**Carton-fetching robot for warehouse racks: product brief**

**Who and why**
- Warehouse operators who own their robots and pay for the repairs. Their pickers now walk to each carton; the robot is to fetch cartons from the racks and bring them to a picking station.

**Cartons and racks (fixed)**
- Cartons are 400 × 300 mm, up to 280 mm high and 50 kg. They stand one deep, 300 mm side to the aisle, at 450 mm pitch.
- Shelves lie 400 to 4,000 mm above the floor, with 350 mm clear height.
- Aisles are 1,100 mm between shelf edges, with racks on both sides.

**Targets**
- At least five cartons a trip.
- Turns on the spot within 2.1 m at crossings.
- Passes under 4.8 m.
- Travels at 1.3 m/s or more; goes from lowest to highest shelf within 12 s.
- Runs 8 h on a charge at 270 W mean draw, from the site's 48 V chargers.
- Empty mass 500 kg.

**Environment**
- Dry, indoors, 0 to 45 °C. Concrete floor with dips and steps up to 5 mm.
- People walk in the same aisles: ISO 3691-4 applies.

**Repairs**
- One fitter with hand tools changes any wearing part or the battery on site within an hour.

**Volume and cost**
- 300 robots a year.
- Build cost up to €22,000, for a selling price near €45,000.

**Maker**
- A mid-sized builder of handling machines with machining, sheet-metal, welding, painting and assembly shops. Regular suppliers cover castings, forgings, plastics, profiles, gears, springs, electronics, drives and heat treatment.

The designer's answer:

**1. What the aisle and the top shelf demand**

- A robot 1,000 wide leaves 50 mm a side in the aisle. It is 1,600 long, so it cannot turn there; the handling unit must face either rack by itself.
- Dragging 50 kg at a friction of 0.5 takes 245 N. At the top shelf the pull acts 4.1 m up, so I limited it to 300 N: 1,230 N m of tipping moment. The arms' overhang adds about 115.
- The empty robot, estimated at 554 kg, resists with 5,435 N × 0.4 m (half the castor track) = 2,170 N m.
- Laden with six cartons it weighs 854 kg.

**2. Mast, trays and a turning fork**

- *Mast.* A telescopic mast adds a second set of guides and belts to maintain. A fixed mast ends at 4,325, under the 4.8 m limit, so it is fixed.
- *Storage.* Five trays at 580 pitch hang behind the mast; the fork holds a sixth carton.
- *Fork.* One that only reaches sideways could not serve the trays. This one turns 90° each way, 320 ahead of the drive axle.
- *Drive wheels.* They stand at mid-length, so the robot spins about its own middle.

**3. Taking hold of a carton**

- Suction needs a sound, flat carton face. Instead, two arms pass beside the carton and fingers swing in behind it. The carton slides, so the arms never carry its weight.
- To push a carton fully onto a shelf, the near fingers must travel from 281 behind the turning axis to the shelf edge 550 ahead: 831 mm. The stroke is 900.
- A single-stage arm would be longer than its 900 stroke and could not turn in the aisle. Two stages of 450 do it with arms 660 long, on size 15 profile rails. A belt loop on each middle plate doubles the movement.
- The arms reach 277 from the centreline. The neighbouring carton starts at 300.
- The fork floor is 2.5 mm stainless sheet, because every carton rocks over its front edge. A 20° ramp drops 19 mm there, for the lowest shelf; with 14, a 5 mm step under the wheels would lift its lip 1 mm above the carton's underside. A steeper ramp would raise the pull. The tip is narrowed to 120, and turns 6 mm clear of the carriage cheeks.

**4. Lifting 160 kg at 0.6 m/s**

- A ball screw of 20 mm lead would turn at 1,800 rpm. One 4 m long and 25 thick whips at about 200. Two 30 mm toothed belts on a common cross shaft lift the carriage instead.
- The columns are one aluminium extrusion, 80 × 160; at 600 lengths a year it repays its die, and steel would add mass. It holds roller channel, belt return and cable space.
- With the whole load at the turning axis, 438 ahead of the belts, each roller takes about 1,570 N × 438 / 204 / 2 = 1.7 kN. Hard steel strips protect the aluminium. They lie loose and 2 mm short: cooling from 20 to 0 °C shrinks the column 0.9 mm more than the strip.

**5. Keeping the drive wheels on the floor**

- Two wheels and four castors on a rigid frame lose grip over a dip. On each side a rocker joins drive wheel and front castor.
- A spring adds 954 N × 220 / 300 = 700 N at the wheel when a dip unloads the rocker, or 617 N once the wheel itself has dropped 5 mm. A stronger spring would let the frame lean during a high pick.

**6. Drives: need against supply**

| Axis | Need | Rated supply |
|---|---|---|
| Wheels | 809 N to start laden at 0.8 m/s² | 2.39 N m × 20 × 0.95 / 0.1 m = 454 N each; three times that at peak |
| Lift | 1,570 N, about 1,650 with friction | 4.77 × 25 × 0.95 / 0.0484 = 2,340 N, about 2,200 after the belts' loss |
| Turn | about 10 kg m² × 3 rad/s² = 30 N m | 1.27 × 20 × 0.95 × 5 = 120 N m, limited to 50 to spare the belt |
| Reach | 245 N at the fingers on a level shelf | 1.27 × 15 × 0.95 × 1.8 / 0.0225 = 1,450 N at the racks, limited to 800: 400 N at the fingers |
| Finger | swings its own blade; the bushes in its seat take the pull | 1 N m |

A crossed roller ring, 173 kN static, carries the fork.

**7. Making it at 300 a year**

The cost aim rules out casting patterns and injection tools for large parts.

- Frame, rockers and carriage: S235 plate, laser-cut with openings for cables, then welded. Mast seats are milled after welding, so the columns stand true.
- Fork plates, guides and bearing blocks: 6061, cut or sawn flat, so one setting drills most holes.
- Trays and their brackets: folded steel sheet.
- Shafts, racks and gears: C45; the teeth are induction hardened.
- Covers and shroud: vacuum-formed ABS with 3° draft. Front and rear covers share one tool.
- Lamp lenses: small enough to justify an injection mould.
- Bought: wheel units, servo gear motors, castors, rails, bearings, belts, battery, scanners, controllers.

**8. Power, cables and safety**

- A 48 V, 46 Ah lithium iron phosphate pack sits low at the rear.
- An energy chain in the left column feeds the carriage. The fork's cables form a loose three-turn coil inside the turn bearing, so 90° of turning barely bends them.
- Laser scanners, rubber safety edges and four stop buttons report to a two-channel safety controller. It also limits speed by fork height and keeps the robot still while the arms are out.
- The main switch stands on the frame, so no power lead hangs on a cover.

**9. Assembly and service**

1. Weld, mill and paint the frame; fit castors, lift drive, rockers and springs.
2. Fit electronics, battery, scanners and controls.
3. Stand and dowel the columns; add crossbars and trays.
4. Lower the carriage in from above, close the mast, and tension the belts. Level the carriage, then clamp the left pulley, so both belts share the load.
5. Fit the covers, then the fork with its bench-built arms, then the shroud.

For service, with the side cover and deck off, a drive wheel comes off its hub inside the skirt and lifts out. The rear cover slides back 38 mm and lifts off to free the battery. A bolt in each carriage cheek locks the raised fork to its column.

**10. Check against the brief**

- *Aisle 1,100:* met; 1,000 over the bumpers, 1,023 swept while the fork turns. Turned to a rack, the ramp ends 8 outside the bumpers and 42 short of the shelf.
- *Turning within 2.1 m:* met, 1.82 m.
- *Height 4.8 m:* met, 4.325 m.
- *Shelves 400 to 4,000:* met at the top, where the fork floor rises to 4,013. To be tested at the lowest shelf: the ramp's lip, at 391 with the lift right down, passes 9 mm under the carton, or 4 where a 5 mm step lifts the robot.
- *Five cartons:* met, six.
- *50 kg carton:* to be tested. On the lowest shelf it climbs the ramp: 245 × tan 46.6° + 122 = 381 N, against 400.
- *Travel 1.3 m/s:* met, 1.5 m/s with the fork low; 0.5 m/s with it above 2 m.
- *Full lift in 12 s:* met, about 9 s including the slow end zones.
- *8 h:* missed once the pack ages. The pack holds 2.21 kWh and the shift needs 2.16, so an aged pack falls short, and so may a new one at 0 °C, where the cells yield less. Continuous picking gives an estimated 5.4 h. To serve until worn to 80%, the pack needs 2.16 / 0.8 = 2.7 kWh plus the cells' loss in the cold, split in two for lifting. The present one fills its bay from bulkhead to castor bridge, so the room for both halves must be checked.
- *500 kg:* missed, about 554 kg. Will the buyer accept it, plus a larger pack and a second lift brake? Weight steadies the high pick.
- *5 mm floor faults:* missed by the rear castors, as told below; the grip is to be tested. I estimate 800 N on the lighter wheel; at a friction of 0.6 that holds 480 N. A laden start at 1 m/s² would ask 490 of each wheel, so starts are held to 0.8 m/s²: (854 × 0.8 + 126 for rolling) / 2 = 405 N. Starting with both rear castors against a 5 mm step asks about 3,500 × 17.3 / 27.5 = 2,200 N; whether the drive wheels grip that must be worked out, or the castors made larger.
- *48 V chargers, 0 to 45 °C and ISO 3691-4:* to be tested. The aisle leaves 50 mm a side where the standard asks for 500 as escape room: the buyer has still to be asked how people are kept clear there. It also wants performance level d from the scanners; the model's state none, so rated ones must be chosen.
- *One-hour repairs:* to be tested. The lift belts thread through the columns and may take longer. The endless turn belt is trapped under the fork, which must first be unplugged and lifted off: a lifting aid or a belt joined in place is needed.
- *Cost:* not costed; parts and shop hours must be totalled against the €22,000 before release. The welded plate frame, shared cover tool and bought drives serve it.

Weak spots:
- The bumper yields only 12 to 14 mm, so the scanners must stop the robot first. They can't see the flanks, so the safety controller holds the corners to 0.1 m/s in a spin; a quarter turn takes 14 s. Even at the 0.5 m/s² of a raised fork they stop in 0.1² / (2 × 0.5 × 0.91 / 0.433) = 5 mm. The other 7 mm leave the edges and drives 0.07 s to answer, which is to be tested. Turned to a rack, the fork's ramp would touch a person before the bumper does, so the robot spins and leaves an aisle only with the fork turned to the trays.
- A second hold on the lift is missed: it has one brake and no separate catch. A second spring-applied brake, on the lift shaft, must stop the full load alone, so it needs well over 1,570 × 0.0484 = 76 N m. The floor plate, 80 mm under that shaft, limits it to 160 across: whether one so small is strong enough must be checked.
- With one rear castor over a dip, the other briefly carries about 3.5 kN, above its 300 kg rating. Rear castors rated 400 kg are needed: 3,500 / 9.81 = 357. They must swivel in the present 124 mm floor openings; whether such a castor can be had must be checked.
- The frame stays level to an estimated 1,560 N m. A pull of 340 N at the top shelf would ask 1,515 of it, so the pull's moment is held to 1,230 N m at every height; that is 300 N at the top shelf: 300 × 4.1 + 115 = 1,345.

The model below still lacks the larger battery pack, the second lift brake, the stronger rear castors and the scanners rated to performance level d, and must not be released without them.

design.py (build123d, millimetres) builds the pieces and their assembly, and ends with product, the parts list, where each made piece names the folder of its shop programs. Its other words: bodies: what moves as one, the first standing still; joins: how the copies of a body hold; joints: a tree, each at 0 in the pose drawn; stops: copies that meet at the end of a range; couples: gears, screws, belts and cables; rolls: how it runs on the floor; springs: their two ends; cables: drawn only; order: each copy with the way it comes from, and how far; show: about six seconds of the product at work; along: threaded on before the wire is fixed; carries: the load of its use; yearly: how many are made in a year; spec: the ratings, loads, sizes and flows of such a product; drives: what moves each axis; tools: tool points with their payload. Part 1 of 6:

FILE: design.py
"""Case-handling warehouse robot: differential chassis, twin-column mast, turning fork with two telescopic arms."""
import functools
import math

from build123d import *

# x across, y from the fork end to the tray end, z up; the origin lies on the floor under the drive axle.

SIDES = (1, -1)
PITCH = {3: 0.5, 4: 0.7, 5: 0.8, 6: 1, 8: 1.25, 10: 1.5, 12: 1.75, 16: 2, 20: 2.5, 22: 1.5}
CLEAR = {3: 3.4, 4: 4.5, 5: 5.5, 6: 6.6, 8: 9, 10: 11, 12: 13.5, 16: 17, 20: 20.5}
CAP_HEAD = {3: (5.5, 2.5), 4: (7, 3), 5: (8.5, 4), 6: (10, 5), 8: (13, 6), 10: (16, 8), 12: (18, 10)}  # ISO 4762: head, key
SUNK_HEAD = 2.24  # ISO 10642: head over thread
RUNNING, LEAD_IN, TAP_DEPTH = 0.04, 0.4, 14  # play taken off a shaft; chamfer of a seat; blind threads in aluminium
KEYS = {14: (5, 3), 20: (6, 3.5), 25: (8, 4), 30: (8, 4)}  # DIN 6885: shaft, key width, depth in the shaft
KEY_HEIGHT = {5: 5, 6: 6, 8: 7}
SQUEEZE, SENSOR_PITCH, GLAND_PITCH, CLINCH_HOLE = 0.2, 1, 1.5, 6.4  # of a clamped belt; fine threads; for an M5 clinch nut
TOOTH = {5: (3, 2.1), 8: (5, 3.5)}  # groove for an HTD tooth in a clamp: width, depth
HTD = {5: (0.6, 1.15, 3.2, 0.5), 8: (0.7, 1.5, 5.2, 0.9)}  # HTD belts: land, back, groove, groove centre under the rim

# Frame
FLOOR_Z, FLOOR_T = 30, 8
FLOOR_TOP = FLOOR_Z + FLOOR_T
SKIRT_X, SKIRT_Y, SKIRT_R, SKIRT_T, SKIRT_TOP = 470, 770, 56, 6, 100
INSIDE_X = SKIRT_X - SKIRT_T
GIRDER_X, GIRDER_T, GIRDER_TOP = 320, 10, 165
GIRDER_OUT = GIRDER_X + GIRDER_T
BULKHEAD_Y, OUTRIGGER_Y = 355, 290
BRIDGE_T, BRIDGE_END = 12, 366
BRIDGE_TOP = GIRDER_TOP + BRIDGE_T
SEAT_CORNER, SEAT_R, SEAT_DEPTH, DOWEL_D, DOWEL_L = (262, 124), 8, 1, 8, 20  # the mast's seats are milled level in the welded frame
SEAT_Z = BRIDGE_TOP - SEAT_DEPTH
CASTOR_X, CASTOR_Y, CASTOR_H, CASTOR_HOLES, CASTOR_BRIDGE_W = 400, 650, 95, 60, 120
CASTOR_D, CASTOR_TREAD, CASTOR_GAP, CASTOR_TRAIL, CASTOR_WELL = 65, 22, 10, 22, 124
CASTOR_TOP = CASTOR_H + BRIDGE_T
BUMPER_Z, BUMPER_H, BUMPER_DEPTH = 78, 22, 30
CHARGE_Z, CHARGE_HOLES, CHARGE_POLES = 58, 180, 90
EDGE_Z, EDGE_LEAD_X = BUMPER_Z + BUMPER_H / 2, -120

# Wheels and suspension. On each side a rocker joins the drive wheel to the front castor. The rocker gives the wheel
# its share of the load, and a spring on its wheel end keeps the wheel pressed down where an uneven floor takes the weight off the pivot.
WHEEL_D, WHEEL_W, WHEEL_X = 200, 50, 408
AXLE_Z = WHEEL_D / 2
WHEEL_PILOT, WHEEL_FLANGE, WHEEL_HOLES, HUB_CIRCLE = 90, 104, 82, 63
ARM_X, ARM_T, PIVOT_Y, PIVOT_Z, ARM_SWING = 384, 12, -300, 117, (-1.5, 1.15)  # the wheel follows a hollow of 12 and a hump of 9
ARM_EDGES, ARM_BELLY, ARM_BACK, ARM_FOOT_Y, ARM_HORN_Y = (46, 160), 75, 58, -108, 15  # foot and horn are the stops
HUB_FACE, HUB_PILOT, HUB_PILOT_L, WHEEL_WEB = WHEEL_X - ARM_X, 38, 3, 12  # a wheel comes off its pilot inside the skirt, and lifts out
PIVOT_D, PIVOT_L, BUSH_OD, BUSH_L, BUSH_FLANGE, TUBE_D, TUBE_L, END_PLAY = 20, 120, 26, 20, 3, 38, 100, 0.5
TUBE_X = GIRDER_OUT + END_PLAY + BUSH_FLANGE
LUG_X, LUG_T, LUG_W = TUBE_X + TUBE_L + BUSH_FLANGE + END_PLAY, 12, 80
CRADLE_FLOOR, CRADLE_GAP, CASTOR_PAD, WELL_STRETCH = 66, 8, (88, 92), 8
SPRING_AT, SPRING_WIRE, SPRING_D, SPRING_COILS, SPRING_FREE, SPRING_L = (356, -80), 5.6, 40, 8, 110, 79  # between girder and rocker
SPRING_BRACKET_Z, SPRING_BRACKET_W, SPRING_BRACKET_T = 52, 42, 10
SPRING_FLANGE, SPRING_PILOT, SPRING_SPIGOT, SPRING_SOCKET, SPRING_CHAMFER = 3, (28, 8), (20, 4), (12.5, 7), 1  # a spring's seat: diameter, length
SPRING_Z = SPRING_BRACKET_Z + SPRING_BRACKET_T + SPRING_FLANGE
SPRING_TOP = SPRING_Z + SPRING_L
PRELOAD_M, PRELOAD_L = 12, 55  # loads the spring once the strap is screwed down, and frees it before the strap comes off

# Covers
WALL, DRAFT, COVER_HOLE = 3, 3, 7  # upright walls lean by the forming tools' draft
LEAN = math.tan(math.radians(DRAFT))
COVER_Z, LEDGE_Z, DECK_Z, POD_Z = 101, 126, 210, 250
COVER_SPLIT, DECK_X, SEAM = 300, 424, 2
LEDGE_X, LEDGE_Y, LEDGE_R, LEDGE_EDGE, LEDGE_COVE = 488, 786, 74, 6.5, 3.5
BODY_X, NOSE_Y, SWEEP, BODY_R, BODY_EDGE = 476, 757, 4, 18, 10
POD_FOOT, POD_TOP, POD_END, POD_TAIL = 324, 358, 545, 440
LAMP_X, LAMP_Z, LAMP_W, LAMP_BAR, LAMP_GAP, LAMP_KNEE, LAMP_BEVELS = 401, 198, 102, 30, 6, 6, (8, 19)  # blunt outward, pointed inward
LENS_T, LENS_RISE, LENS_BOSS, LAMP_HOLES, LAMP_BOARD = 2.5, 4, 9, 60, (84, 56)
BOARD_T = 1.6
WINDOW_W, WINDOW_H, WINDOW_Z = 86, 66, 166
SCANNER_Y, SCANNER_Z, SCANNER_HOLES, SCANNER_T = 758, 139, 38, 3
STOP_AT, STOP_D, STOP_DEPTH = (440, -580), 22, 30
SHIELD_Y, SHIELD_TOP, SCANNER_LEAD_Z = -722, 200, 149

# Mast
COLUMN_X, COLUMN_W, COLUMN_Y, COLUMN_D, COLUMN_WALL = 340, 80, 130, 160, 4.5
COLUMN_OUT, COLUMN_BACK = COLUMN_X + COLUMN_W, COLUMN_Y + COLUMN_D
COLUMN_INNER_WALL, COLUMN_REAR_WALL, OUTLET_D = 6, 12, 20
FOOT_T, COLUMN_L = 15, 3980
COLUMN_Z = SEAT_Z + FOOT_T
COLUMN_TOP = COLUMN_Z + COLUMN_L
BEAM_T = 12
BEAM_TOP = COLUMN_TOP + BEAM_T
LIFT_Y, LIFT_Z, IDLER_Z, LIFT_SHAFT_D, LIFT_SHAFT_X = 166, 118, 4262, 25, 413
BELT_X, BELT_W, LIFT_TEETH, LIFT_PULLEY_W, LIFT_HUB = 396, 30, 38, 38, (50, 11)
LIFT_R = LIFT_TEETH * 8 / (2 * math.pi)
LIFT_RANGE = (-3, 3600)  # serves shelves from 400 to 4000; at both ends the buffers have 15 of free stroke
LIFT_GEAR_X, LIFT_GEAR, LIFT_GEAR_HOLES, LIFT_BEARING_HOLES, LIFT_BEARING_W = 95, 90, 66, 99, 36
GEAR_BRACKET_T, GEAR_BRACKET_R, GEAR_BRACKET_W, END_THREAD = 8, 10, 150, 18
ROLLER_D, ROLLER_SEAT, ROLLER_Z, CHANNEL_W, CHANNEL_X = 52, 20, (296, 500), 53, 370  # between the strips; the play takes up the extrusion's scatter
ROLLER_SHIFT = (CHANNEL_W - ROLLER_D) / 2 - 0.05  # the fork's overhang holds the lower rollers back and the upper ones forward, with the carriage level
STRIP_W, STRIP_T, STRIP_L = 25, 2, COLUMN_L - 2  # hard steel under the rollers; it stands on the mast foot in a lipped slot, free to expand under the head plate
STRIP_X, STRIP_PLAY, LIP_T, LIP_W = CHANNEL_X - 1 - STRIP_W / 2, 0.4, 2.5, 2
PORTS = [(408, 142), (352, 206), (352, 278), (408, 278)]
PORT_D, PORT_DEPTH = 10.2, 28
CABLE_WAY = (385, 248)
BUFFER_AT, LIFT_BUFFER, BUFFER_PAD, BUFFER_PAD_T, BUFFER_D, BUFFER_H = (311, 178), (50, 30), 46, 6, 30, 20
SWITCH_L, SWITCH_GAP, SLOW_ZONE = 45, 2.5, 150  # the limit switches read the right cheek from the side, so far before each end
LOCKING_D, LOCKING_L, LOCKING_SEAT = 50, 20, 26  # the left pulley has no key: it is clamped once both belts are taut, which brings them into step
BELT_SWITCH, BELT_SWITCH_X, BELT_SWITCH_HEAD, BELT_SWITCH_HOLES, BELT_SWITCH_SEAT = (30, 50, 16), 388, 20, (20, 30), 12  # a taut belt holds its roller in; a slack or broken one stops the robot
LOCK_AT, LOCK_LIFT, LOCK_L, LOCK_HOLE, LOCK_DEPTH = (206, 373), 1300, 45, 14, 27  # for work under the fork, a bolt in each cheek is screwed into its column at this lift
IDLER_AXLE_D, IDLER_AXLE_L, IDLER_GAP, IDLER_CHEEK_T, JACK_SPAN = 20, 100, 44, 8, 80
JACK_FLAT, JACK_FLAT_L, JACK_SEAT = 7.5, 19, 0.8  # flats for the lock nuts; the tips stand so deep in conical seats
HOOD_X, HOOD_Y, HOOD_L, HOOD_T, HOOD_TOP, HOOD_HOLES = 446, 198, 206, 1.5, 4325, 90
MAST_STOP_AT = (250, 1558)
TRAVELLING_D, CHAIN, CHAIN_R, CHAIN_HOLES = 10, (35, 19, 45), 60, 17  # the cable to the carriage; width, height and end link of its energy chain
CHAIN_Y, CHAIN_SLOT, CHAIN_FLOOR, CHAIN_FIXED_Z, CHAIN_MOVING_Z, CHAIN_LOW = 243, 42, 366, 2260, 318, 250  # the chain hangs in a channel of the left column
CHAIN_FALL = CHAIN[1] / 2 - CHAIN_FLOOR
CHAIN_RISE, LINK_WALL, LINK_FLOOR = CHAIN_FALL + 2 * CHAIN_R, 3, 2
LIFT_KEYS = [(BELT_X - 4, 32), (LIFT_GEAR_X, 70)]  # middle, length

# Trays
TRAYS, TRAY_PITCH, CROSSBAR_Z = 5, 580, 573
CROSSBAR_D, CROSSBAR_H, SLOT_PITCH, CROSSBAR_SCREW_X = 30, 60, 30, 380
TRAY_X, TRAY_Y, TRAY_L, TRAY_T, TRAY_EDGE, TRAY_LIP = 182, 212, 450, 2, 46, 13
FLARE_L, FLARE_ANGLE, SPARE_HOLE_X = 45, 28, 258
RIDGE_H, RIDGE_ANGLE = 5, 12  # the floor rises to the lip, and keeps a case in through a stop at 0.5 g
TRAY_RELIEF = 20  # a round relief where each side edge takes over from the overhanging floor
BRACKET_X, BRACKET_L, BRACKET_T, BRACKET_HOLES = 162, 270, 6, (110, 138)
LEVELS = [CROSSBAR_Z + k * TRAY_PITCH for k in range(TRAYS)]

# Carriage
TURN_Y = -320
CARRIAGE_Z, CARRIAGE_T, CARRIAGE_R, CARRIAGE_BACK = 260, 12, 220, 200
CARRIAGE_TOP = CARRIAGE_Z + CARRIAGE_T
CHEEK_X, CHEEK_T, CHEEK_Z, CHEEK_TOP, CHEEK_BACK = 324, 10, 230, 535, 208
VANE_Y, VANE_Z, CLEAT_T = CHAIN_Y + 15, 345, 8
RIB_X, RIB_T, TIE_Y, TIE = 160, 15, 170, (60, 30, 3)
GUARD_R, GUARD_T, GUARD_H, GUARD_ARC = 218, 2, 46, 280
CLAMP_Z, CLAMP_H, CLAMP_W, CLAMP_T, CLAMP_HOLES, BELT_BRACKET_T = 438, 112, 60, 10, (46, 60), 8
BELT_FRONT = LIFT_Y - LIFT_R + HTD[8][0]
BELT_BACK = BELT_FRONT - sum(HTD[8][:2])
RING_BORE, RING_OD, RING_H, RING_INNER_CIRCLE, RING_OUTER_CIRCLE, RING_SINK = 160, 295, 35, 184, 270, 10.8
RING_RECESS, RING_PLAY, RING_OPENING = 0.5, 0.1, 244
RING_Z = CARRIAGE_TOP - RING_RECESS
TURN_TEETH, TURN_PINION, TURN_CENTRES, TURN_BELT_W, TURN_BELT_Z = 110, 22, 236.9, 20, 321
TURN_MOTOR_Y, TURN_SPACER, TURN_PLATE_T, TURN_PLATE_HOLES = TURN_Y + TURN_CENTRES, 25, 6, (116, 56)
TURN_MOTOR_Z = CARRIAGE_TOP + TURN_SPACER
SMALL_GEAR, SMALL_GEAR_CIRCLE, SMALL_PILOT, SMALL_SHAFT = 62, 52, 40, 14
TURN_PULLEY_H, TURN_HUB_D, TURN_HUB_H, TURN_SPIGOT_H, TURN_BORE = 26, 208, 3.5, 4, 144
COIL_R, COIL_TURNS, COIL_CLIP_Y, COIL_POST = 58, 3, (45, -74), 16  # the fork's cables lie in a free coil in the bore, between a clip on the carriage and one on the fork
COIL_CLIP, BUNDLE = (14, 9.3, 14), {8: (0, -3), 6: (0, 4), 4: (4.8, 1)}  # bore, height of the axis, reach to the screw; where each cable lies in it, outward and up
PAN_Z, PAN_T, PAN_D, PAN_BAR = 238, 3, 170, (-15, 65)  # carries the coil
FLARE_D, FLARE_OUT = 6, 0.6  # opens the mouths of the turn pulley's grooves
RIB_WAY, RIB_NOTCH, TURN_PLUG_Y, TURN_DOWEL_R = (67, 252), 22, 70, 115
TURN_RANGE, TURN_STOP_R, STOP_POST_D, STOP_POST_L, STOP_POST_THREAD, HOME_GAP = 90, 190, 30, 52, 20, 2
STOP_BLOCK, STOP_BLOCK_AT, STOP_BUFFER_H = (36, 44, 10), (188, TURN_Y + 45), 24  # the buffers meet the post 3 degrees past the range

# Fork, measured from its turning axis
BASE_Z, BASE_T, BASE_BACK, BASE_FRONT, TONGUE_X, TONGUE_Y = 336, 10, -302, 385, 142, -392
BASE_TOP = BASE_Z + BASE_T
INNER_X, INNER_T, SLIDE_H, MIDDLE_T, SIDE_T = 215, 8, 28, 10, 8
MIDDLE_X = INNER_X + INNER_T + SLIDE_H
SIDE_X = MIDDLE_X + MIDDLE_T + SLIDE_H
SIDE_OUT, SIDE_TOP, BACK_T = SIDE_X + SIDE_T, 568, 3
ARM_Y, ARM_L, STROKE, OVERTRAVEL = 50, 660, 450, 2  # each stage
REACH_RANGE = (-OVERTRAVEL, STROKE + OVERTRAVEL)
MIDDLE_Z, INNER_Z = (432, 530), (442, 566)  # all that runs out lies 13 or more above the case floor
RAIL_L, RAIL_PITCH, RAIL_W, BLOCK_L, BLOCK_HOLES, RAIL_STOP = 620, 60, 15, 61.4, 26, 12  # size 15 profile rail
INNER_RAIL_Z, OUTER_RAIL_Z = 465, 508
BLOCK_Y = (ARM_Y - RAIL_L / 2 + REACH_RANGE[1] + BLOCK_L / 2, ARM_Y + RAIL_L / 2 + REACH_RANGE[0] - BLOCK_L / 2)
MODULE, PINION_TEETH, PINION_W, PINION_HUB, PINION_L, BACKLASH = 1.5, 30, 12, 36, 32, 0.12
GEAR_TEETH, GEAR_BORE, GEAR_PLAY = 19, 14, 0.2  # an idler gear between each pinion and its rack
STUD_D, STUD_L, STUD_HEAD, STUD_THREAD, STUD_PRESS = 12, 16, (16, 3), 12, 0.04  # its stud is pressed through the bearing block
PINION_R, GEAR_R, GEAR_W = MODULE * PINION_TEETH / 2, MODULE * GEAR_TEETH / 2, STUD_L - 2 - GEAR_PLAY
REACH_Y, REACH_Z, REACH_SHAFT_D, REACH_SHAFT_X = 295, 377, 20, 268
REACH_BODY_D, REACH_BODY_X = 30, 219  # so thick between its bearings that the belt tilts it there by 5 minutes at most
GEAR_RISE = PINION_R + GEAR_R
RACK_W, RACK_H, RACK_HOLE_Z, RACK_HOLE_PITCH, RACK_GAPS = 12, 20, 439, 140, range(-122, 18)
RACK_HOLE_D = 6.6  # M5 with room: each rack is set down on its gear over a 0.1 feeler, and tightened through the fork side's windows
RACK_LINE, RACK_PITCH = REACH_Z + GEAR_RISE + GEAR_R, math.pi * MODULE
RACK_ENDS = [REACH_Y + k * RACK_PITCH for k in (RACK_GAPS.start, RACK_GAPS.stop)]
ARM_SWITCH = (MIDDLE_X - RACK_W / 2, 437)  # reads the right rack's end while the arms are in
PINION_SEAT = 31  # the shaft's ends, a sliding fit
PINION_SCREW_Z, PINION_NOSE = 23, (23.5, 2)  # the nose bears on the bearing's inner ring
PILLOW_X, PILLOW_T, PILLOW_L, PILLOW_H, PILLOW_HOLES = 221, 16, 70, 80, 50
PILLOW_BORE, PILLOW_SEAT = 28, (31.98, 7)  # N7 for a 6804 bearing
REACH_TEETH, REACH_PINION, REACH_CENTRES, REACH_BELT_X, REACH_BELT_W = 36, 20, 639.9, 120, 25
PINION_KEYS, REACH_KEY = [(REACH_SHAFT_X - 14, 20), (14 - REACH_SHAFT_X, 20)], (REACH_BELT_X - 8, 28)  # middle, length
REACH_MOTOR_X, REACH_MOTOR_Y, REACH_MOUNT_HOLES, REACH_MOUNT_T = 87, REACH_Y - REACH_CENTRES, 68, 12
HEEL_Y, HEEL_T, HEEL_DROP, HEEL_JACK_L = -51, 12, 13, 25  # the mount's heel hangs behind the base; a jack screw in it tensions the belt and takes its pull
HEEL_JACK_Z, HEAVY_WASHER = BASE_Z + BASE_T / 2, (6.4, 17, 3)
LOOP_Y, LOOP_Z, LOOP_TEETH, LOOP_W = (-255, 350), 544.5, 20, 15
ECCENTRIC, IDLER_TOP = 1, 15  # the idlers' sleeves are turned by a hexagon to tension the belt
LOOP_R = LOOP_TEETH * 5 / (2 * math.pi)
GRIP_Y, GRIP_L, GRIP_H, GRIP_HOLES, GRIP_PLATE = 255, 40, 35, 25, 5  # from the arm's middle
GRIP_T = SLIDE_H + MIDDLE_T / 2 - LOOP_R + HTD[5][0]
FINGER_Z, FINGER_L, FINGER_T, FINGER_SHAFT_D, FINGER_FLATS = 508, 165, 8, 14, 10  # both fingers hold a case that stands against one arm
FINGER_HUB, FINGER_HEEL, FINGER_TIP = 12, 21, 15.5
SEAT_W, SEAT_H, SEAT_L, SEAT_HOLES, SEAT_BORE = 26, 45, 30, 28, 16
PIN_D, PIN_L, PIN_SEAT, PIN_BORE, PIN_HOLE, PIN_R = 5, 16, 8, 4.97, 10.5, 15.5  # a finger lies on the lower stop pin and stands against the upper one
FINGER_X = INNER_X + INNER_T + SEAT_W / 2
FINGER_OFF, SERVO_FACE, SERVO_HOLES, SERVO_SHAFT, SERVO_FLAT, SERVO_L = 1.2, 64, (72, 88), 6, 2.5, 82
COLLAR_D, COLLAR_T, COLLAR_Z = 20, 4, -SEAT_L - 1.1  # the collar on a finger's shaft hands the pull to the seat
COUPLING_D, COUPLING_HUB, COUPLING_DISC, COUPLING_FLOAT, TENON = 20, 7.5, 8, 0.5, (5, 3.5)  # an Oldham coupling keeps pull and misalignment off the motor
COUPLING_L, COUPLING_Z = 2 * (COUPLING_HUB + COUPLING_FLOAT) + COUPLING_DISC, COLLAR_Z - COLLAR_T
FINGER_END, FINGER_THREAD = FINGER_OFF + FINGER_T - 0.3, 12
CASE_FLOOR, FORK_TRAY_X, FORK_TRAY_Y, FORK_FOOT_X = 413, 190, (-290, 383, 451), 209  # its back, the end of its feet and the end of its walls
FORK_TRAY_T, CREST_X, CREST_R = 2.5, 180, 4  # each case rocks over the crest, which hands its whole weight to the walls through two round corners
CREST_Y, RAMP_DROP, RAMP_ANGLE, RAMP_X, SHAFT_NOTCH = 456, 19, 20, 60, 38  # the floor carries to 76 short of a tray; the ramp reaches under a case that stands lower, and turns clear of the mast
GUIDE_X, GUIDE_MOUTH, GUIDE_Y, GUIDE_W, GUIDE_T = 165, 216, (-40, 200, 375), 23, 12  # centre a carton as it comes in; they pass cases to 330 wide, which the trays take with 30 to spare
CASE_SENSORS, SENSOR_HOLES, SENSOR_EYE = [(20, 170), (-66, 404)], (-28, -44), 10  # a case is aboard; a case bridges the mouth
ARM_CHAIN, ARM_CHAIN_HOLES, ARM_CHAIN_FIXED, ARM_CHAIN_MOVING = (16, 12.5, 22), (6, 16), 206, -240  # an energy chain under each inner plate
ARM_CHAIN_X = INNER_X + INNER_T / 2
FORK_BOARD, FORK_BOARD_HOLES, FORK_BOARD_Y, BOARD_POST = (120, 84), (110, 74), -190, 8
ARM_LEAD, REACH_PLUG_X, SWITCH_LEAD_X, GROMMET_HOLE, GLAND_HOLE = (245, 364), -82, 180, 12, 12.2
CLIP_AT, CLIP_AXIS, CLIP_REACH, CLIP_T = (-95, 480), 4.8, 11.5, 1.8  # holds an arm's cable on the inner plate
SHELL_X, SHELL_Z, SHELL_TOP, SHELL_MOUTH, SHELL_EDGE, SHELL_R = 323, 315, 578, 390, 16, 85
SHELL_SEAM, SHELL_RIDGE, SHELL_BACK, SHELL_CORNER, SHELL_VALLEY = 158, 184, -414, -366, 16
SHELL_OPENING, OPENING_R, SHELL_POST, SHELL_HOLE = 242, 20, 16, 6
SHELL_HEM, SHELL_STEP, GROOVE_DEPTHS, GROOVES = 3, 4, (3.5, 7), ((350, 367, 390, 404), (481, 498, 515, 529))  # two grooves run along each flank and fade out round its corner: lower edge, floor, upper edge
PANEL_W, PANEL_H, PANEL_Z, PANEL_Y, PANEL_RIM, PANEL_CROWN, PANEL_EDGE = 300, 285, 441, -446, -304, 900, 8
PANEL_POST = 40
SHELL_BRACKET_Y, SHELL_BRACKET_Z, SHELL_BRACKET_T, SHELL_SCREW_X = (-200, 240), 546, 4, 268
CARTON = (300, 400, 270)

# Electrics
BATTERY, BATTERY_Y, BATTERY_HOLES, BATTERY_FOOT = (550, 205, 155), 478, (582, 150), 4
TRAY_PLATE, TRAY_PLATE_Y, TRAY_PLATE_T, MOUNT_H = (610, 204), -480, 6, 15
GEAR_Z = FLOOR_TOP + MOUNT_H + TRAY_PLATE_T
UNIT_HOLES, PLUG_PITCH, PLUG_H, END_PLUG_L, END_PLUG_Z, PLUG_ROW = 176, 45, 10, 6, 23, 35
UNITS = {  # places along x; width, length, height
    "Servo drive": ((-255, -200, -145), (44, 150, 110)), "Main controller": ((-72,), (70, 156, 113)), "Safety controller": ((2,), (68, 124, 105)),
    "DC converter": ((70,), (44, 152, 96)), "Fuse block": ((212,), (30, 130, 36)), "Terminal block": ((258,), (34, 140, 44))}
HUB_AT, HUB_PORTS, HUB_PITCH, HUB_H, HUB_HOLES = (-140, -615), 8, 20, 28, 180
BATTERY_PLUG_Z, PLUS_PLUG_Z, CHARGE_PLUG_Z, COLUMN_WAY = 100, 125, 66, (256, 100)
RELAY, RELAY_AT, RELAY_HOLES = (70, 40, 36), (-150, 737), 88
CONTACTORS, CONTACTOR_HOLES = [(138, -530), (138, -430)], 72
RESISTOR_AT, RESISTOR_HOLES = (-110, 110), 172
ANTENNA_AT = (-120, 262)
CONTROLS_Y, ISOLATOR_X, BUTTONS_X, SOUNDER_X, CONTROL_DEPTH = 695, -190, (-145, -111, -77), -43, 30  # behind the trays; the buttons reset a stop, release the wheel brakes and lower the lift
CONSOLE_X, CONSOLE_Y, CONSOLE_T, CONSOLE_TOP = (-228, -14), (594, 621, 728), 3, DECK_Z - WALL - 2  # the controls' bracket on the frame: toe, web and far edge
CONSOLE_WINDOW, COVER_SLIDE = ((-220, -22), (630, 723)), 38  # the rear cover slides so far off the scanner, and lifts off over the controls
CAMERA_HOLES, FORK_CAMERA_Y = 76, 358


def grid(xs, ys):
    return [(x, y) for x in xs for y in ys]


def pair(half, middle=0):
    return (middle + half, middle - half)


def square(w, h, x=0, y=0):
    return grid(pair(w / 2, x), pair(h / 2, y))


def circle(d, count, x=0, y=0, start=0):
    return [(x + d / 2 * math.cos(a), y + d / 2 * math.sin(a)) for a in (math.radians(start + 360 * k / count) for k in range(count))]


def flipped(points):
    return [(s * x, y) for s in SIDES for x, y in points]


# Hole patterns that two pieces and their screws share
CASTORS = grid(pair(CASTOR_X), pair(CASTOR_Y))
SPRINGS = flipped([SPRING_AT])
STRAP_HOLES = grid((280, 308), (-170, 107))
FOOT_HOLES, FOOT_DOWELS = [(286, 150), (286, 240), (286, 318), (380, 318), (440, 318)], [(310, 290), (440, 255)]
JACKS = flipped(grid(pair(JACK_SPAN / 2, BELT_X), [LIFT_Y]))
GEAR_FOOT_HOLES = grid([12], pair(GEAR_BRACKET_W / 2 - 15, LIFT_Y))
FLOOR_SCREWS = grid(pair(CAMERA_HOLES / 2), [0]) + grid([RESISTOR_AT[0]], pair(RESISTOR_HOLES / 2, RESISTOR_AT[1])) + grid(pair(RELAY_HOLES / 2, RELAY_AT[0]), [RELAY_AT[1]])
CONTROLS = grid((ISOLATOR_X, *BUTTONS_X, SOUNDER_X), [CONTROLS_Y])
CONSOLE_HOLES = grid((-217, -140, -30), [CONSOLE_Y[0] + 9])
BELT_SWITCH_SCREWS = grid(pair(BELT_SWITCH_HOLES[0] / 2), [-BELT_SWITCH_HOLES[1]])
COIL_SCREWS = grid([-COIL_R - COIL_CLIP[2]], COIL_CLIP_Y)
PINS = grid([0], pair(PIN_R))
MOUNT_HOLES = square(580, 170, 0, TRAY_PLATE_Y)
UNIT_PLACES = [(x, TRAY_PLATE_Y) for places, _ in UNITS.values() for x in places]
UNIT_SCREWS = [(x, v) for x, y in UNIT_PLACES for v in pair(UNIT_HOLES / 2, y)] + [(u, y) for x, y in CONTACTORS for u in pair(CONTACTOR_HOLES / 2, x)]
BUMPER_FRONT, BUMPER_SIDE = (-220, 220), (-520, -110)
COVER_POSTS, NOSE_POSTS = grid(pair(240), [-340]), grid(pair(240), [-CASTOR_Y])
DECK_POSTS, SIDE_POST = square(440, 540), (LUG_X + LUG_T / 2, 284)
HUB_SCREWS = grid(pair(HUB_HOLES / 2, HUB_AT[0]), [HUB_AT[1]])
SCANNER_FOOT_HOLES = grid(pair(18), [-680])
HOME_SWITCH = (0, TURN_Y - TURN_STOP_R)
SMALL_GEAR_HOLES = circle(SMALL_GEAR_CIRCLE, 4, start=45)
TURN_POSTS = square(*TURN_PLATE_HOLES, 0, TURN_MOTOR_Y)
SIDE_SCREWS = range(-270, 361, 90)
BACK_SCREWS = grid([-280], (440, 525))
RAIL_HOLES = [ARM_Y + RAIL_PITCH * k for k in range(-5, 6)]
RAIL_STOPS = pair((RAIL_L + RAIL_STOP) / 2, ARM_Y)
RACK_HOLES = [ARM_Y + RACK_HOLE_PITCH * k for k in range(-2, 3)]
REACH_FOOT_HOLES = grid([REACH_MOTOR_X + REACH_MOUNT_T / 2], pair(REACH_MOUNT_HOLES / 2, REACH_MOTOR_Y))
FORK_TRAY_HOLES = grid(pair(FORK_FOOT_X - 7), (-240, 60, 345))
SENSOR_SCREWS = grid(pair(CAMERA_HOLES / 2), [FORK_CAMERA_Y]) + [(x, y + offset) for x, y in CASE_SENSORS for offset in SENSOR_HOLES]
GUIDE_SCREWS = grid([GUIDE_X + GUIDE_W / 2], (GUIDE_Y[0] + 20, GUIDE_Y[1] - 20))
SHELL_POST_Z = SHELL_Z + (SHELL_X - GROOVE_DEPTHS[0] - WALL - SIDE_OUT - SHELL_POST) / LEAN - 4.2
SHELL_POSTS = grid((-160, 368), [SHELL_POST_Z])
PANEL_SCREWS, PANEL_POSTS = grid(pair(80), [-322]), grid(pair(110), [-337])
LOOP_SCREWS = [y - ECCENTRIC for y in LOOP_Y]
FORK_BOARD_POSTS = square(*FORK_BOARD_HOLES, 0, FORK_BOARD_Y)
CROSSBAR_HOLES = [z for level in LEVELS for z in pair(SLOT_PITCH / 2, level)]
TRAY_SCREWS = flipped(grid(BRACKET_HOLES, pair(SLOT_PITCH / 2)))
CROSSBAR_BORES = TRAY_SCREWS + [(SPARE_HOLE_X, -SLOT_PITCH / 2)]
ROLLERS = list(zip(pair(ROLLER_SHIFT, LIFT_Y), ROLLER_Z))
LIMITS = grid([CHAIN_Y], (VANE_Z + SLOW_ZONE, CHEEK_TOP + LIFT_RANGE[1] - SLOW_ZONE))
COLUMN_CLEAT, CARRIAGE_CLEAT = (grid(pair(CHAIN_HOLES / 2, CHAIN_Y), [z + CHAIN[2] / 2]) for z in (CHAIN_FIXED_Z, CHAIN_MOVING_Z))
COLUMN_OUTLET = (CHAIN_Y, CHAIN_FIXED_Z + 200)
PULLEY_SCREWS, TURN_DOWELS = circle(RING_INNER_CIRCLE, 2, start=90), grid(pair(TURN_DOWEL_R), [0])  # two of the ring's twelve holes hold the pulley alone
RING_SCREWS = [p for k, p in enumerate(circle(RING_INNER_CIRCLE, 12)) if k % 6 != 3]


# Sketch and feature helpers
def outline(points):
    """A closed outline through corners (x, y) or (x, y, radius)."""
    with BuildSketch() as shape:
        with BuildLine():
            Polyline(*[p[:2] for p in points], close=True)
        make_face()
        for p in points:
            if len(p) > 2 and p[2] > 0:
                fillet(shape.vertices().sort_by_distance((p[0], p[1], 0))[0], p[2])
    return Sketch([f if f.normal_at().Z > 0 else -f for f in shape.faces()])


def both(half):
    """The corners of a half outline and their mirror images."""
    return half + [(-p[0], *p[1:]) for p in half[::-1] if p[0]]


def folded(path, t, r):
    """The section of a folded sheet: path is one face, the metal lies to its left, r is the inside radius."""
    points = [Vector(*p) for p in path]
    ways = [(b - a).normalized() for a, b in zip(points, points[1:])]
    near, far = [], []
    for p, a, b in zip(points, [ways[0], *ways], [*ways, ways[-1]]):
        turn = a.cross(b).Z
        q = p + Vector(-a.Y - b.Y, a.X + b.X) * (t / (1 + a.dot(b)))
        radii = (0, 0) if abs(turn) < 1e-6 else (r + t, r) if turn > 0 else (r, r + t)
        near.append((p.X, p.Y, radii[0]))
        far.append((q.X, q.Y, radii[1]))
    return outline(near + far[::-1])


def holes(d, points):
    with Locations(*points):
        Circle(d / 2, mode=Mode.SUBTRACT)


def slots(d, length, points, angle=0):
    with Locations(*points):
        SlotOverall(length, d, rotation=angle, mode=Mode.SUBTRACT)


def window(x0, x1, y0, y1, r):
    with Locations(((x0 + x1) / 2, (y0 + y1) / 2)):
        RectangleRounded(abs(x1 - x0), abs(y1 - y0), r, mode=Mode.SUBTRACT)


def block(x, y, z, mode=Mode.ADD):
    """A box between the pairs of coordinates x, y and z."""
    with Locations((sum(x) / 2, sum(y) / 2, sum(z) / 2)):
        Box(abs(x[1] - x[0]), abs(y[1] - y[0]), abs(z[1] - z[0]), mode=mode)


def rod(d, length, starts, way=(0, 0, 1), mode=Mode.ADD):
    with Locations(*[Plane(p, z_dir=way) for p in starts]):
        Cylinder(d / 2, length, align=(Align.CENTER, Align.CENTER, Align.MIN), mode=mode)


def bore(d, length, starts, way=(0, 0, 1)):
    rod(d, length, starts, way, Mode.SUBTRACT)


def tapped(m, depth, starts, way=(0, 0, 1)):
    """Blind tapped holes, with the core hole two pitches deeper."""
    bore(m, depth, starts, way)
    bore(round(m - PITCH[m], 1), depth + 2 * PITCH[m], starts, way)


def sunk(m, depth, starts, way=(0, 0, 1)):
    """Clearance holes for countersunk screws."""
    with Locations(*[Plane(p, z_dir=-Vector(way)) for p in starts]):
        CounterSinkHole(CLEAR[m] / 2, SUNK_HEAD * m / 2, depth, 90)


def turned(points):
    """Revolves a half section of (radius, z) about z."""
    revolve(Plane.XZ * outline(points), Axis.Z)


def on(points, z):
    return [(x, y, z) for x, y in points]


def keyway(shaft, z0, z1):
    """The keyway of a hub, toward +y, to DIN 6885 with the sliding fit D10."""
    width, depth = KEYS[shaft]
    block(pair((width + RUNNING) / 2), (0, shaft / 2 - depth + KEY_HEIGHT[width] + 0.3), (z0, z1), Mode.SUBTRACT)


def key_seats(shaft, seats):
    """Closed key seats (middle, length) on the +y side of a shaft along z."""
    width, depth = KEYS[shaft]
    for z, length in seats:
        extrude(Plane((0, shaft / 2 - depth, z), (0, 0, 1), (0, 1, 0)) * oblong(length, width), depth, mode=Mode.SUBTRACT)


def oblong(length, width):
    with BuildSketch() as shape:
        SlotOverall(length, width)
    return shape.sketch


def tooth_places(pitch, length):
    return [pitch * (k + 0.5) - length / 2 for k in range(length // pitch)]


def tooth_groove(pitch, width):
    """The room for one tooth of a belt: it runs along x, under z = 0."""
    d, depth = TOOTH[pitch]
    with BuildPart() as groove:
        extrude(oblong(width + d, d), -depth)
        fillet(groove.edges().group_by(Axis.Z)[0], d / 2 - 0.05)
    return groove.part


def pulley_section(pitch, teeth):
    """The toothed rim of an HTD pulley."""
    land, _, groove, under = HTD[pitch]
    rim = teeth * pitch / (2 * math.pi) - land
    with BuildSketch() as shape:
        Circle(rim)
        holes(groove, circle(2 * (rim - under), teeth, start=90))
    return shape.sketch


# Frame: a weldment of laser-cut plate. Upright plates are drawn flat, as (y, z) or (x, z).
def make_floor_plate():
    with BuildPart() as plate:
        with BuildSketch():
            RectangleRounded(2 * SKIRT_X, 2 * SKIRT_Y, SKIRT_R)
            holes(CASTOR_WELL, CASTORS[::2])
            slots(CASTOR_WELL, CASTOR_WELL + WELL_STRETCH, CASTORS[1::2], 90)  # the front castors swing with the rockers
            for s in SIDES:
                window(s * (ARM_X - 18), s * (INSIDE_X - 1), -AXLE_Z, AXLE_Z, 8)
                window(s * 70, s * 290, -325, -110, 30)
                window(s * 160, s * 295, -80, 325, 30)
                window(-290, 290, s * 610, s * 705, 30)
                window(-240, 240, s * 410, s * 550, 30)
                for e in SIDES:
                    window(s * 352, s * 442, e * 365, e * 560, 30)
            holes(48, [(0, 0)])  # the floor camera looks through here
            holes(4, FLOOR_SCREWS)
            holes(6, MOUNT_HOLES)
            holes(8, GEAR_FOOT_HOLES + square(*BATTERY_HOLES, 0, BATTERY_Y))
        extrude(amount=FLOOR_T)
    return plate.part


def skirt(charger):
    with BuildPart() as band:
        extrude(folded([(-SKIRT_X, 0), (-SKIRT_X, -SKIRT_Y), (SKIRT_X, -SKIRT_Y), (SKIRT_X, 0)], SKIRT_T, SKIRT_R - SKIRT_T), SKIRT_TOP - FLOOR_TOP)
        z = EDGE_Z - FLOOR_TOP
        bore(8, SKIRT_T, [(EDGE_LEAD_X, -SKIRT_Y, z)], (0, 1, 0))
        bore(CLEAR[5], SKIRT_T, [(x, -SKIRT_Y, z) for x in BUMPER_FRONT], (0, 1, 0))
        bore(CLEAR[5], 2 * SKIRT_X, [(-SKIRT_X, y, z) for y in BUMPER_SIDE], (1, 0, 0))
        if charger:
            bore(5, SKIRT_T, [(x, -SKIRT_Y, CHARGE_Z - FLOOR_TOP) for x in pair(CHARGE_HOLES / 2)], (0, 1, 0))
            bore(24, SKIRT_T, [(x, -SKIRT_Y, CHARGE_Z - FLOOR_TOP) for x in pair(CHARGE_POLES / 2)], (0, 1, 0))
    return band.part


def make_front_skirt():
    return skirt(False)


def make_rear_skirt():
    return skirt(True)


def make_girder():
    end, step = CASTOR_Y + CASTOR_BRIDGE_W / 2, CASTOR_Y - CASTOR_BRIDGE_W / 2 - 10
    with BuildPart() as girder:
        with BuildSketch():
            add(outline(both([(end, FLOOR_TOP), (end, CASTOR_H), (step, CASTOR_H), (BRIDGE_END + 20, GIRDER_TOP)])))
            window(-48, 48, 49, 200, 6)  # the wheel motor swings in this gap
            holes(38, [(LIFT_Y, LIFT_Z)])
            holes(10, grid(pair(LIFT_BEARING_HOLES / 2, LIFT_Y), [LIFT_Z]))
            holes(16, [(PIVOT_Y, PIVOT_Z)])
            holes(36, grid((*BUMPER_SIDE, -BUMPER_SIDE[0]), [EDGE_Z - 6]) + [COLUMN_WAY])
            holes(14, [(-BUMPER_SIDE[1], EDGE_Z - 12)])
        extrude(amount=GIRDER_T)
    return girder.part


def make_bulkhead():
    with BuildPart() as wall:
        with BuildSketch():
            add(outline(both([(GIRDER_X, FLOOR_TOP), (GIRDER_X, GIRDER_TOP)])))
            for x in (-205, 0, 205):
                window(x - 88, x + 88, 66, 140, 20)  # cable ways
        extrude(amount=GIRDER_T)
    return wall.part


def make_outrigger():
    with BuildPart() as wall:
        with BuildSketch():
            add(outline([(GIRDER_OUT, FLOOR_TOP), (INSIDE_X - 8, FLOOR_TOP), (INSIDE_X - 8, GIRDER_TOP), (GIRDER_OUT, GIRDER_TOP)]))
            holes(60, [(394, 100)])
        extrude(amount=GIRDER_T)
    return wall.part


def end_bridge(half, castors):
    with BuildPart() as plate:
        with BuildSketch():
            with Locations((0, -CASTOR_Y)):
                RectangleRounded(2 * half, CASTOR_BRIDGE_W, 6)
            if castors:
                holes(CLEAR[8], flipped(square(CASTOR_HOLES, CASTOR_HOLES, CASTOR_X, -CASTOR_Y)))
                holes(5, [(-x, -y) for x, y in CONSOLE_HOLES])
            window(60, 210, -CASTOR_Y - 35, -CASTOR_Y + 35, 20)
            for s in SIDES:
                window(s * 265, s * 305, -CASTOR_Y - 35, -CASTOR_Y + 35, 15)
            holes(5, NOSE_POSTS + SCANNER_FOOT_HOLES + HUB_SCREWS)
        extrude(amount=BRIDGE_T)
    return plate.part


def make_castor_bridge():
    return end_bridge(INSIDE_X - 2, True)


def make_nose_bridge():
    return end_bridge(GIRDER_OUT, False)


def make_front_bridge():
    with BuildPart() as plate:
        with BuildSketch():
            add(outline(both([(GIRDER_OUT, -BRIDGE_END, 6), (GIRDER_OUT, -150, 6)])))
            window(-180, 180, -310, -200, 30)
            holes(10, flipped([p for p in STRAP_HOLES if p[1] < 0]))
            holes(5, COVER_POSTS + [p for p in DECK_POSTS if p[1] < 0])
        extrude(amount=BRIDGE_T)
    return plate.part


def make_mast_bridge():
    with BuildPart() as plate:
        with BuildSketch():
            add(outline(both([(170, 226, 16), (170, 90, 6), (GIRDER_OUT, 90, 3), (GIRDER_OUT, 126, 3), (370, 126, 3), (370, 236, 6), (INSIDE_X - 4, 236, 6), (INSIDE_X - 4, BRIDGE_END, 6)])))
            window(-150, 60, 200, 305, 16)
            window(CABLE_WAY[0] - 22, CABLE_WAY[0] + 14, 215, CABLE_WAY[1] + 14, 8)
            window(-CABLE_WAY[0] + 22, -CABLE_WAY[0] - 14, 215, CABLE_WAY[1] + 14, 8)
            holes(DOWEL_D, flipped(FOOT_DOWELS))
            holes(12, flipped(FOOT_HOLES))
            holes(10, flipped([p for p in STRAP_HOLES if p[1] > 0]))
            holes(5, [(x, -y) for x, y in COVER_POSTS] + [p for p in DECK_POSTS if p[1] > 0])
        extrude(amount=BRIDGE_T)
        with BuildSketch(Plane.XY.offset(BRIDGE_T)):
            for s in SIDES:
                x, y = SEAT_CORNER
                add(outline([(s * x, y, SEAT_R), (s * INSIDE_X, y), (s * INSIDE_X, BRIDGE_END), (s * x, BRIDGE_END)]))
        extrude(amount=-SEAT_DEPTH, mode=Mode.SUBTRACT)
    return plate.part


def make_pivot_lug():  # the pivot bolt's outer seat; a cover post stands on it
    with BuildPart() as lug:
        with BuildSketch():
            add(outline(both([(LUG_W / 2, FLOOR_TOP), (LUG_W / 2, BRIDGE_TOP, 6)])))
            holes(PIVOT_D, [(0, PIVOT_Z)])
        extrude(amount=LUG_T)
        tapped(5, 12, [(-SIDE_POST[1] - PIVOT_Y, BRIDGE_TOP, LUG_T / 2)], (0, -1, 0))
    return lug.part


def make_pivot_cradle():  # ties the lug to the girder, under the rocker
    inner, outer, end = ARM_X - CRADLE_GAP, ARM_X + ARM_T + CRADLE_GAP, LUG_X + LUG_T
    with BuildPart() as web:
        with BuildSketch():
            add(outline([(GIRDER_OUT, FLOOR_TOP), (end, FLOOR_TOP), (end, PIVOT_Z + 25), (outer + 15, PIVOT_Z + 25, 6), (outer, SKIRT_TOP, 20), (outer, CRADLE_FLOOR, 6),
                         (inner, CRADLE_FLOOR, 6), (inner, SKIRT_TOP, 20), (GIRDER_OUT + 20, GIRDER_TOP, 6), (GIRDER_OUT, GIRDER_TOP)]))
        extrude(amount=GIRDER_T)
    return web.part


def make_strap():  # closes the girder over the wheel motor, stops the rocker, backs its spring and carries the belt switch
    with BuildPart() as strap:
        with BuildSketch():
            add(outline([(262, -188, 6), (326, -188, 6), (326, -135, 20), (404, -75, 10), (404, 100, 6), (326, 100, 6), (326, 123, 4), (262, 123, 6)]))
            holes(CLEAR[10], STRAP_HOLES)
            holes(PRELOAD_M, [SPRING_AT])
            holes(4, [(BELT_SWITCH_X + x, BELT_BACK + y) for x, y in BELT_SWITCH_SCREWS])
        extrude(amount=BRIDGE_T)
    return strap.part

# Suspension
def make_swing_arm():  # the rocker
    (low, top), (down, up) = ARM_EDGES, (math.sin(math.radians(angle)) for angle in ARM_SWING)
    foot, horn = FLOOR_TOP - (ARM_FOOT_Y - PIVOT_Y) * down, BRIDGE_TOP - (ARM_HORN_Y - PIVOT_Y) * up
    (behind, ahead), pad, tip = pair(LUG_W / 2 + GIRDER_T / 2, PIVOT_Y), CASTOR_PAD[1] / 2 - CASTOR_Y, 6 - CASTOR_PAD[1] / 2 - CASTOR_Y
    with BuildPart() as arm:
        with BuildSketch():
            add(outline([(tip, CASTOR_TOP), (pad, CASTOR_TOP), (pad, CASTOR_H), (ahead, ARM_BELLY, 60), (behind, ARM_BELLY, 60), (ARM_FOOT_Y - 22, foot), (ARM_FOOT_Y, foot), (ARM_FOOT_Y + 6, low),
                         (ARM_BACK, low, 10), (ARM_BACK, top, 10), (2 * ARM_HORN_Y, top), (ARM_HORN_Y, horn), (-ARM_HORN_Y, horn), (-2 * ARM_HORN_Y, top),
                         (ahead, top, 60), (pad, CASTOR_TOP + 36, 60), (tip, CASTOR_TOP + 15, 6)]))
            holes(TUBE_D + 0.3, [(PIVOT_Y, PIVOT_Z)])
            holes(WHEEL_PILOT + 0.3, [(0, AXLE_Z)])
            holes(CLEAR[8], square(WHEEL_HOLES, WHEEL_HOLES, 0, AXLE_Z))
            slots(44, 100, [(-140, 108)])
        extrude(amount=ARM_T)
    return arm.part


def make_pivot_tube():
    r, b = TUBE_D / 2, BUSH_OD / 2
    with BuildPart() as tube:
        turned([(b + 0.5, 0), (r - 1, 0), (r, 1), (r, TUBE_L - 1), (r - 1, TUBE_L), (b + 0.5, TUBE_L), (b, TUBE_L - 0.5), (b, 0.5)])
    return tube.part


def make_castor_pad():  # welded under the rocker's front end
    with BuildPart() as pad:
        with BuildSketch():
            RectangleRounded(*CASTOR_PAD, 6)
            holes(CLEAR[8], square(CASTOR_HOLES, CASTOR_HOLES))
        extrude(amount=BRIDGE_T)
    return pad.part


def make_spring_bracket():  # welded to the rocker's inner face; drawn about the spring's axis
    half, root = SPRING_BRACKET_W / 2, ARM_X - SPRING_AT[0]
    with BuildPart() as bracket:
        with BuildSketch():
            add(outline([(-half, -half, 6), (root, -half), (root, half), (-half, half, 6)]))
            holes(CLEAR[SPRING_SPIGOT[0]], [(0, 0)])
        extrude(amount=SPRING_BRACKET_T)
    return bracket.part


def make_spring_seat():  # the spring bears on z = 0; the lower seat's spigot stands in the bracket, the upper one's socket takes the preload screw
    (pilot, high), (spigot, low), r, c = SPRING_PILOT, SPRING_SPIGOT, SPRING_D / 2, SPRING_CHAMFER
    end = -SPRING_FLANGE - low
    with BuildPart() as seat:
        turned([(0, end), (spigot / 2 - c, end), (spigot / 2, end + c), (spigot / 2, -SPRING_FLANGE), (r, -SPRING_FLANGE), (r, 0),
                (pilot / 2, 0), (pilot / 2, high - c), (pilot / 2 - c, high), (0, high)])
        bore(*SPRING_SOCKET, [(0, 0, end)])
        chamfer(seat.faces().sort_by(Axis.Z)[0].inner_wires()[0].edges(), LEAD_IN)
    return seat.part


def make_suspension_spring():  # ends closed and ground
    with BuildPart() as spring:
        rod(SPRING_D, SPRING_L, [(0, 0, 0)])
        bore(SPRING_D - 2 * SPRING_WIRE, SPRING_L, [(0, 0, 0)])
    return spring.part


def make_lift_gear_bracket():  # takes the reducer's torque; its slots let the reducer centre on the shaft
    x, half, t = LIFT_GEAR_X - LIFT_GEAR / 2, LIFT_GEAR / 2, GEAR_BRACKET_T
    with BuildPart() as bracket:
        extrude(Plane.XZ.offset(-LIFT_Y) * folded([(-6, FLOOR_TOP), (x, FLOOR_TOP), (x, LIFT_Z + half)], t, GEAR_BRACKET_R), GEAR_BRACKET_W / 2, both=True)
        bore(52, t, [(x, LIFT_Y, LIFT_Z)], (-1, 0, 0))
        bore(CLEAR[8], t, [(x, y, z) for y, z in square(LIFT_GEAR_HOLES, LIFT_GEAR_HOLES, LIFT_Y, LIFT_Z)], (-1, 0, 0))
        with BuildSketch(Plane.XY.offset(FLOOR_TOP)):
            with Locations(*GEAR_FOOT_HOLES):
                SlotOverall(13, CLEAR[8], rotation=90)
        extrude(amount=t, mode=Mode.SUBTRACT)
    return bracket.part


def make_gear_plate():  # carries the drives and controllers
    with BuildPart() as plate:
        with BuildSketch():
            with Locations((0, TRAY_PLATE_Y)):
                RectangleRounded(*TRAY_PLATE, 10)
            holes(CLEAR[6], MOUNT_HOLES)
            holes(4, UNIT_SCREWS)
        extrude(amount=TRAY_PLATE_T)
    return plate.part


def make_control_bracket():  # holds the main switch, the buttons and the sounder, so that no power lead hangs on the cover
    t, (toe, web, edge), top = CONSOLE_T, CONSOLE_Y, CONSOLE_TOP - CONSOLE_T
    with BuildPart() as bracket:
        extrude(Plane.YZ.offset(CONSOLE_X[0]) * folded([(toe, CASTOR_TOP), (web, CASTOR_TOP), (web, top), (edge, top)], t, t), CONSOLE_X[1] - CONSOLE_X[0])
        with BuildSketch(Plane.XZ.offset(-web)):
            with Locations((ISOLATOR_X + 5, CASTOR_TOP)):
                RectangleRounded(40, 76, 10)  # the battery's plus lead
        extrude(amount=web - toe, mode=Mode.SUBTRACT)
        bore(CLEAR[5], t, on(CONSOLE_HOLES, CASTOR_TOP))
        bore(STOP_D + 0.3, t, on(CONTROLS, top))
    return bracket.part


def make_scanner_bracket():
    t, top = SCANNER_T, SCANNER_Z - SCANNER_T
    with BuildPart() as bracket:
        extrude(Plane.YZ * folded([(-SCANNER_Y - 25, top), (-706, top), (-706, CASTOR_TOP), (-666, CASTOR_TOP)], t, t), 30, both=True)
        bore(CLEAR[5], t, on(SCANNER_FOOT_HOLES, CASTOR_TOP))
        bore(CLEAR[3], t, on(square(SCANNER_HOLES, SCANNER_HOLES, 0, -SCANNER_Y)[::3], top))
    return bracket.part


def make_scanner_shield():  # the back of the recess in the nose
    with BuildPart() as shield:
        path = [(WINDOW_W / 2 + 14, SHIELD_Y - 20), (34, SHIELD_Y), (-34, SHIELD_Y), (-WINDOW_W / 2 - 14, SHIELD_Y - 20)]
        extrude(Plane.XY.offset(SCANNER_Z) * folded(path, TRAY_T, TRAY_T), SHIELD_TOP - SCANNER_Z)
        bore(GROMMET_HOLE, TRAY_T, [(0, SHIELD_Y, SCANNER_LEAD_Z)], (0, -1, 0))
    return shield.part


# Covers: vacuum formed. Each is its outer body less the same body set in by the wall.
@functools.cache
def cover_body(inset, back):
    """The chassis' skin from one end to y = back: ledge, swept nose, deck and lamp pods."""
    low, sweep = COVER_Z - 10, math.radians(SWEEP)

    def ledge_plan(z):
        d = inset + (z - COVER_Z) * LEAN
        return Plane.XY.offset(z) * outline(both([(LEDGE_X - d, d - LEDGE_Y, LEDGE_R - d), (LEDGE_X - d, back)]))

    def wall_plan(z):
        d = inset + (z - LEDGE_Z) * LEAN
        nose = d / math.cos(sweep) - NOSE_Y
        return Plane.XY.offset(z) * outline(both([(0, nose, 1500 - d), (BODY_X - d, nose + (BODY_X - d) * math.tan(sweep), BODY_R - inset), (BODY_X - d, back)]))

    deck, pod = DECK_Z - inset, POD_Z - inset
    shift = inset * math.tan(math.atan2(POD_Z - DECK_Z, POD_TOP - POD_FOOT) / 2)
    with BuildPart() as ledge:
        loft([ledge_plan(low), ledge_plan(LEDGE_Z - inset)], ruled=True)
        fillet([e for e in ledge.edges().group_by(Axis.Z)[-1] if e.center().Y < back - 1], LEDGE_EDGE - inset)
    with BuildPart() as skin:
        loft([wall_plan(low + 5), wall_plan(POD_Z + 10)], ruled=True)
        side = outline([(-900, low), (-900, pod), (-POD_END, pod, 80 - inset), (-POD_TAIL, deck, 80 + inset), (back, deck), (back, low)])
        extrude(Plane.YZ * side, 600, both=True, mode=Mode.INTERSECT)
        valley = outline(both([(POD_FOOT + shift, deck, 14 + inset), (POD_TOP + shift, pod, 16 - inset), (POD_TOP + 20, pod), (POD_TOP + 20, 300)]))
        extrude(Plane.XZ * valley, 900, mode=Mode.SUBTRACT)
        walls = [f for f in skin.faces() if abs(f.normal_at().Z) < 0.1 and f.center().Y < back - 1]
        fillet([e for f in walls for e in f.edges() if e.bounding_box().min.Z > LEDGE_Z and sum(e in w.edges() for w in walls) == 1], BODY_EDGE - inset)
        add(ledge.part)
        top = [f for f in skin.faces().filter_by(Plane.XY) if abs(f.center().Z - LEDGE_Z + inset) < 0.01][0]
        walls = [f for f in skin.faces() if abs(f.normal_at().Z) < 0.1 and f.center().Y < back - 1 and f.bounding_box().max.Z > 190]
        fillet([e for e in top.edges() if any(e in w.edges() for w in walls)], LEDGE_COVE + inset)
    return skin.part


def lamp_plane(s, depth=WALL):
    """The plane of the nose, depth under its outside, at the middle of a lamp."""
    sweep = math.radians(SWEEP)
    y = (depth + (LAMP_Z - LEDGE_Z) * LEAN) / math.cos(sweep) - NOSE_Y + LAMP_X * math.tan(sweep)
    return Plane((s * LAMP_X, y, LAMP_Z), (math.cos(sweep), s * math.sin(sweep), 0), (s * math.sin(sweep), -math.cos(sweep), LEAN))
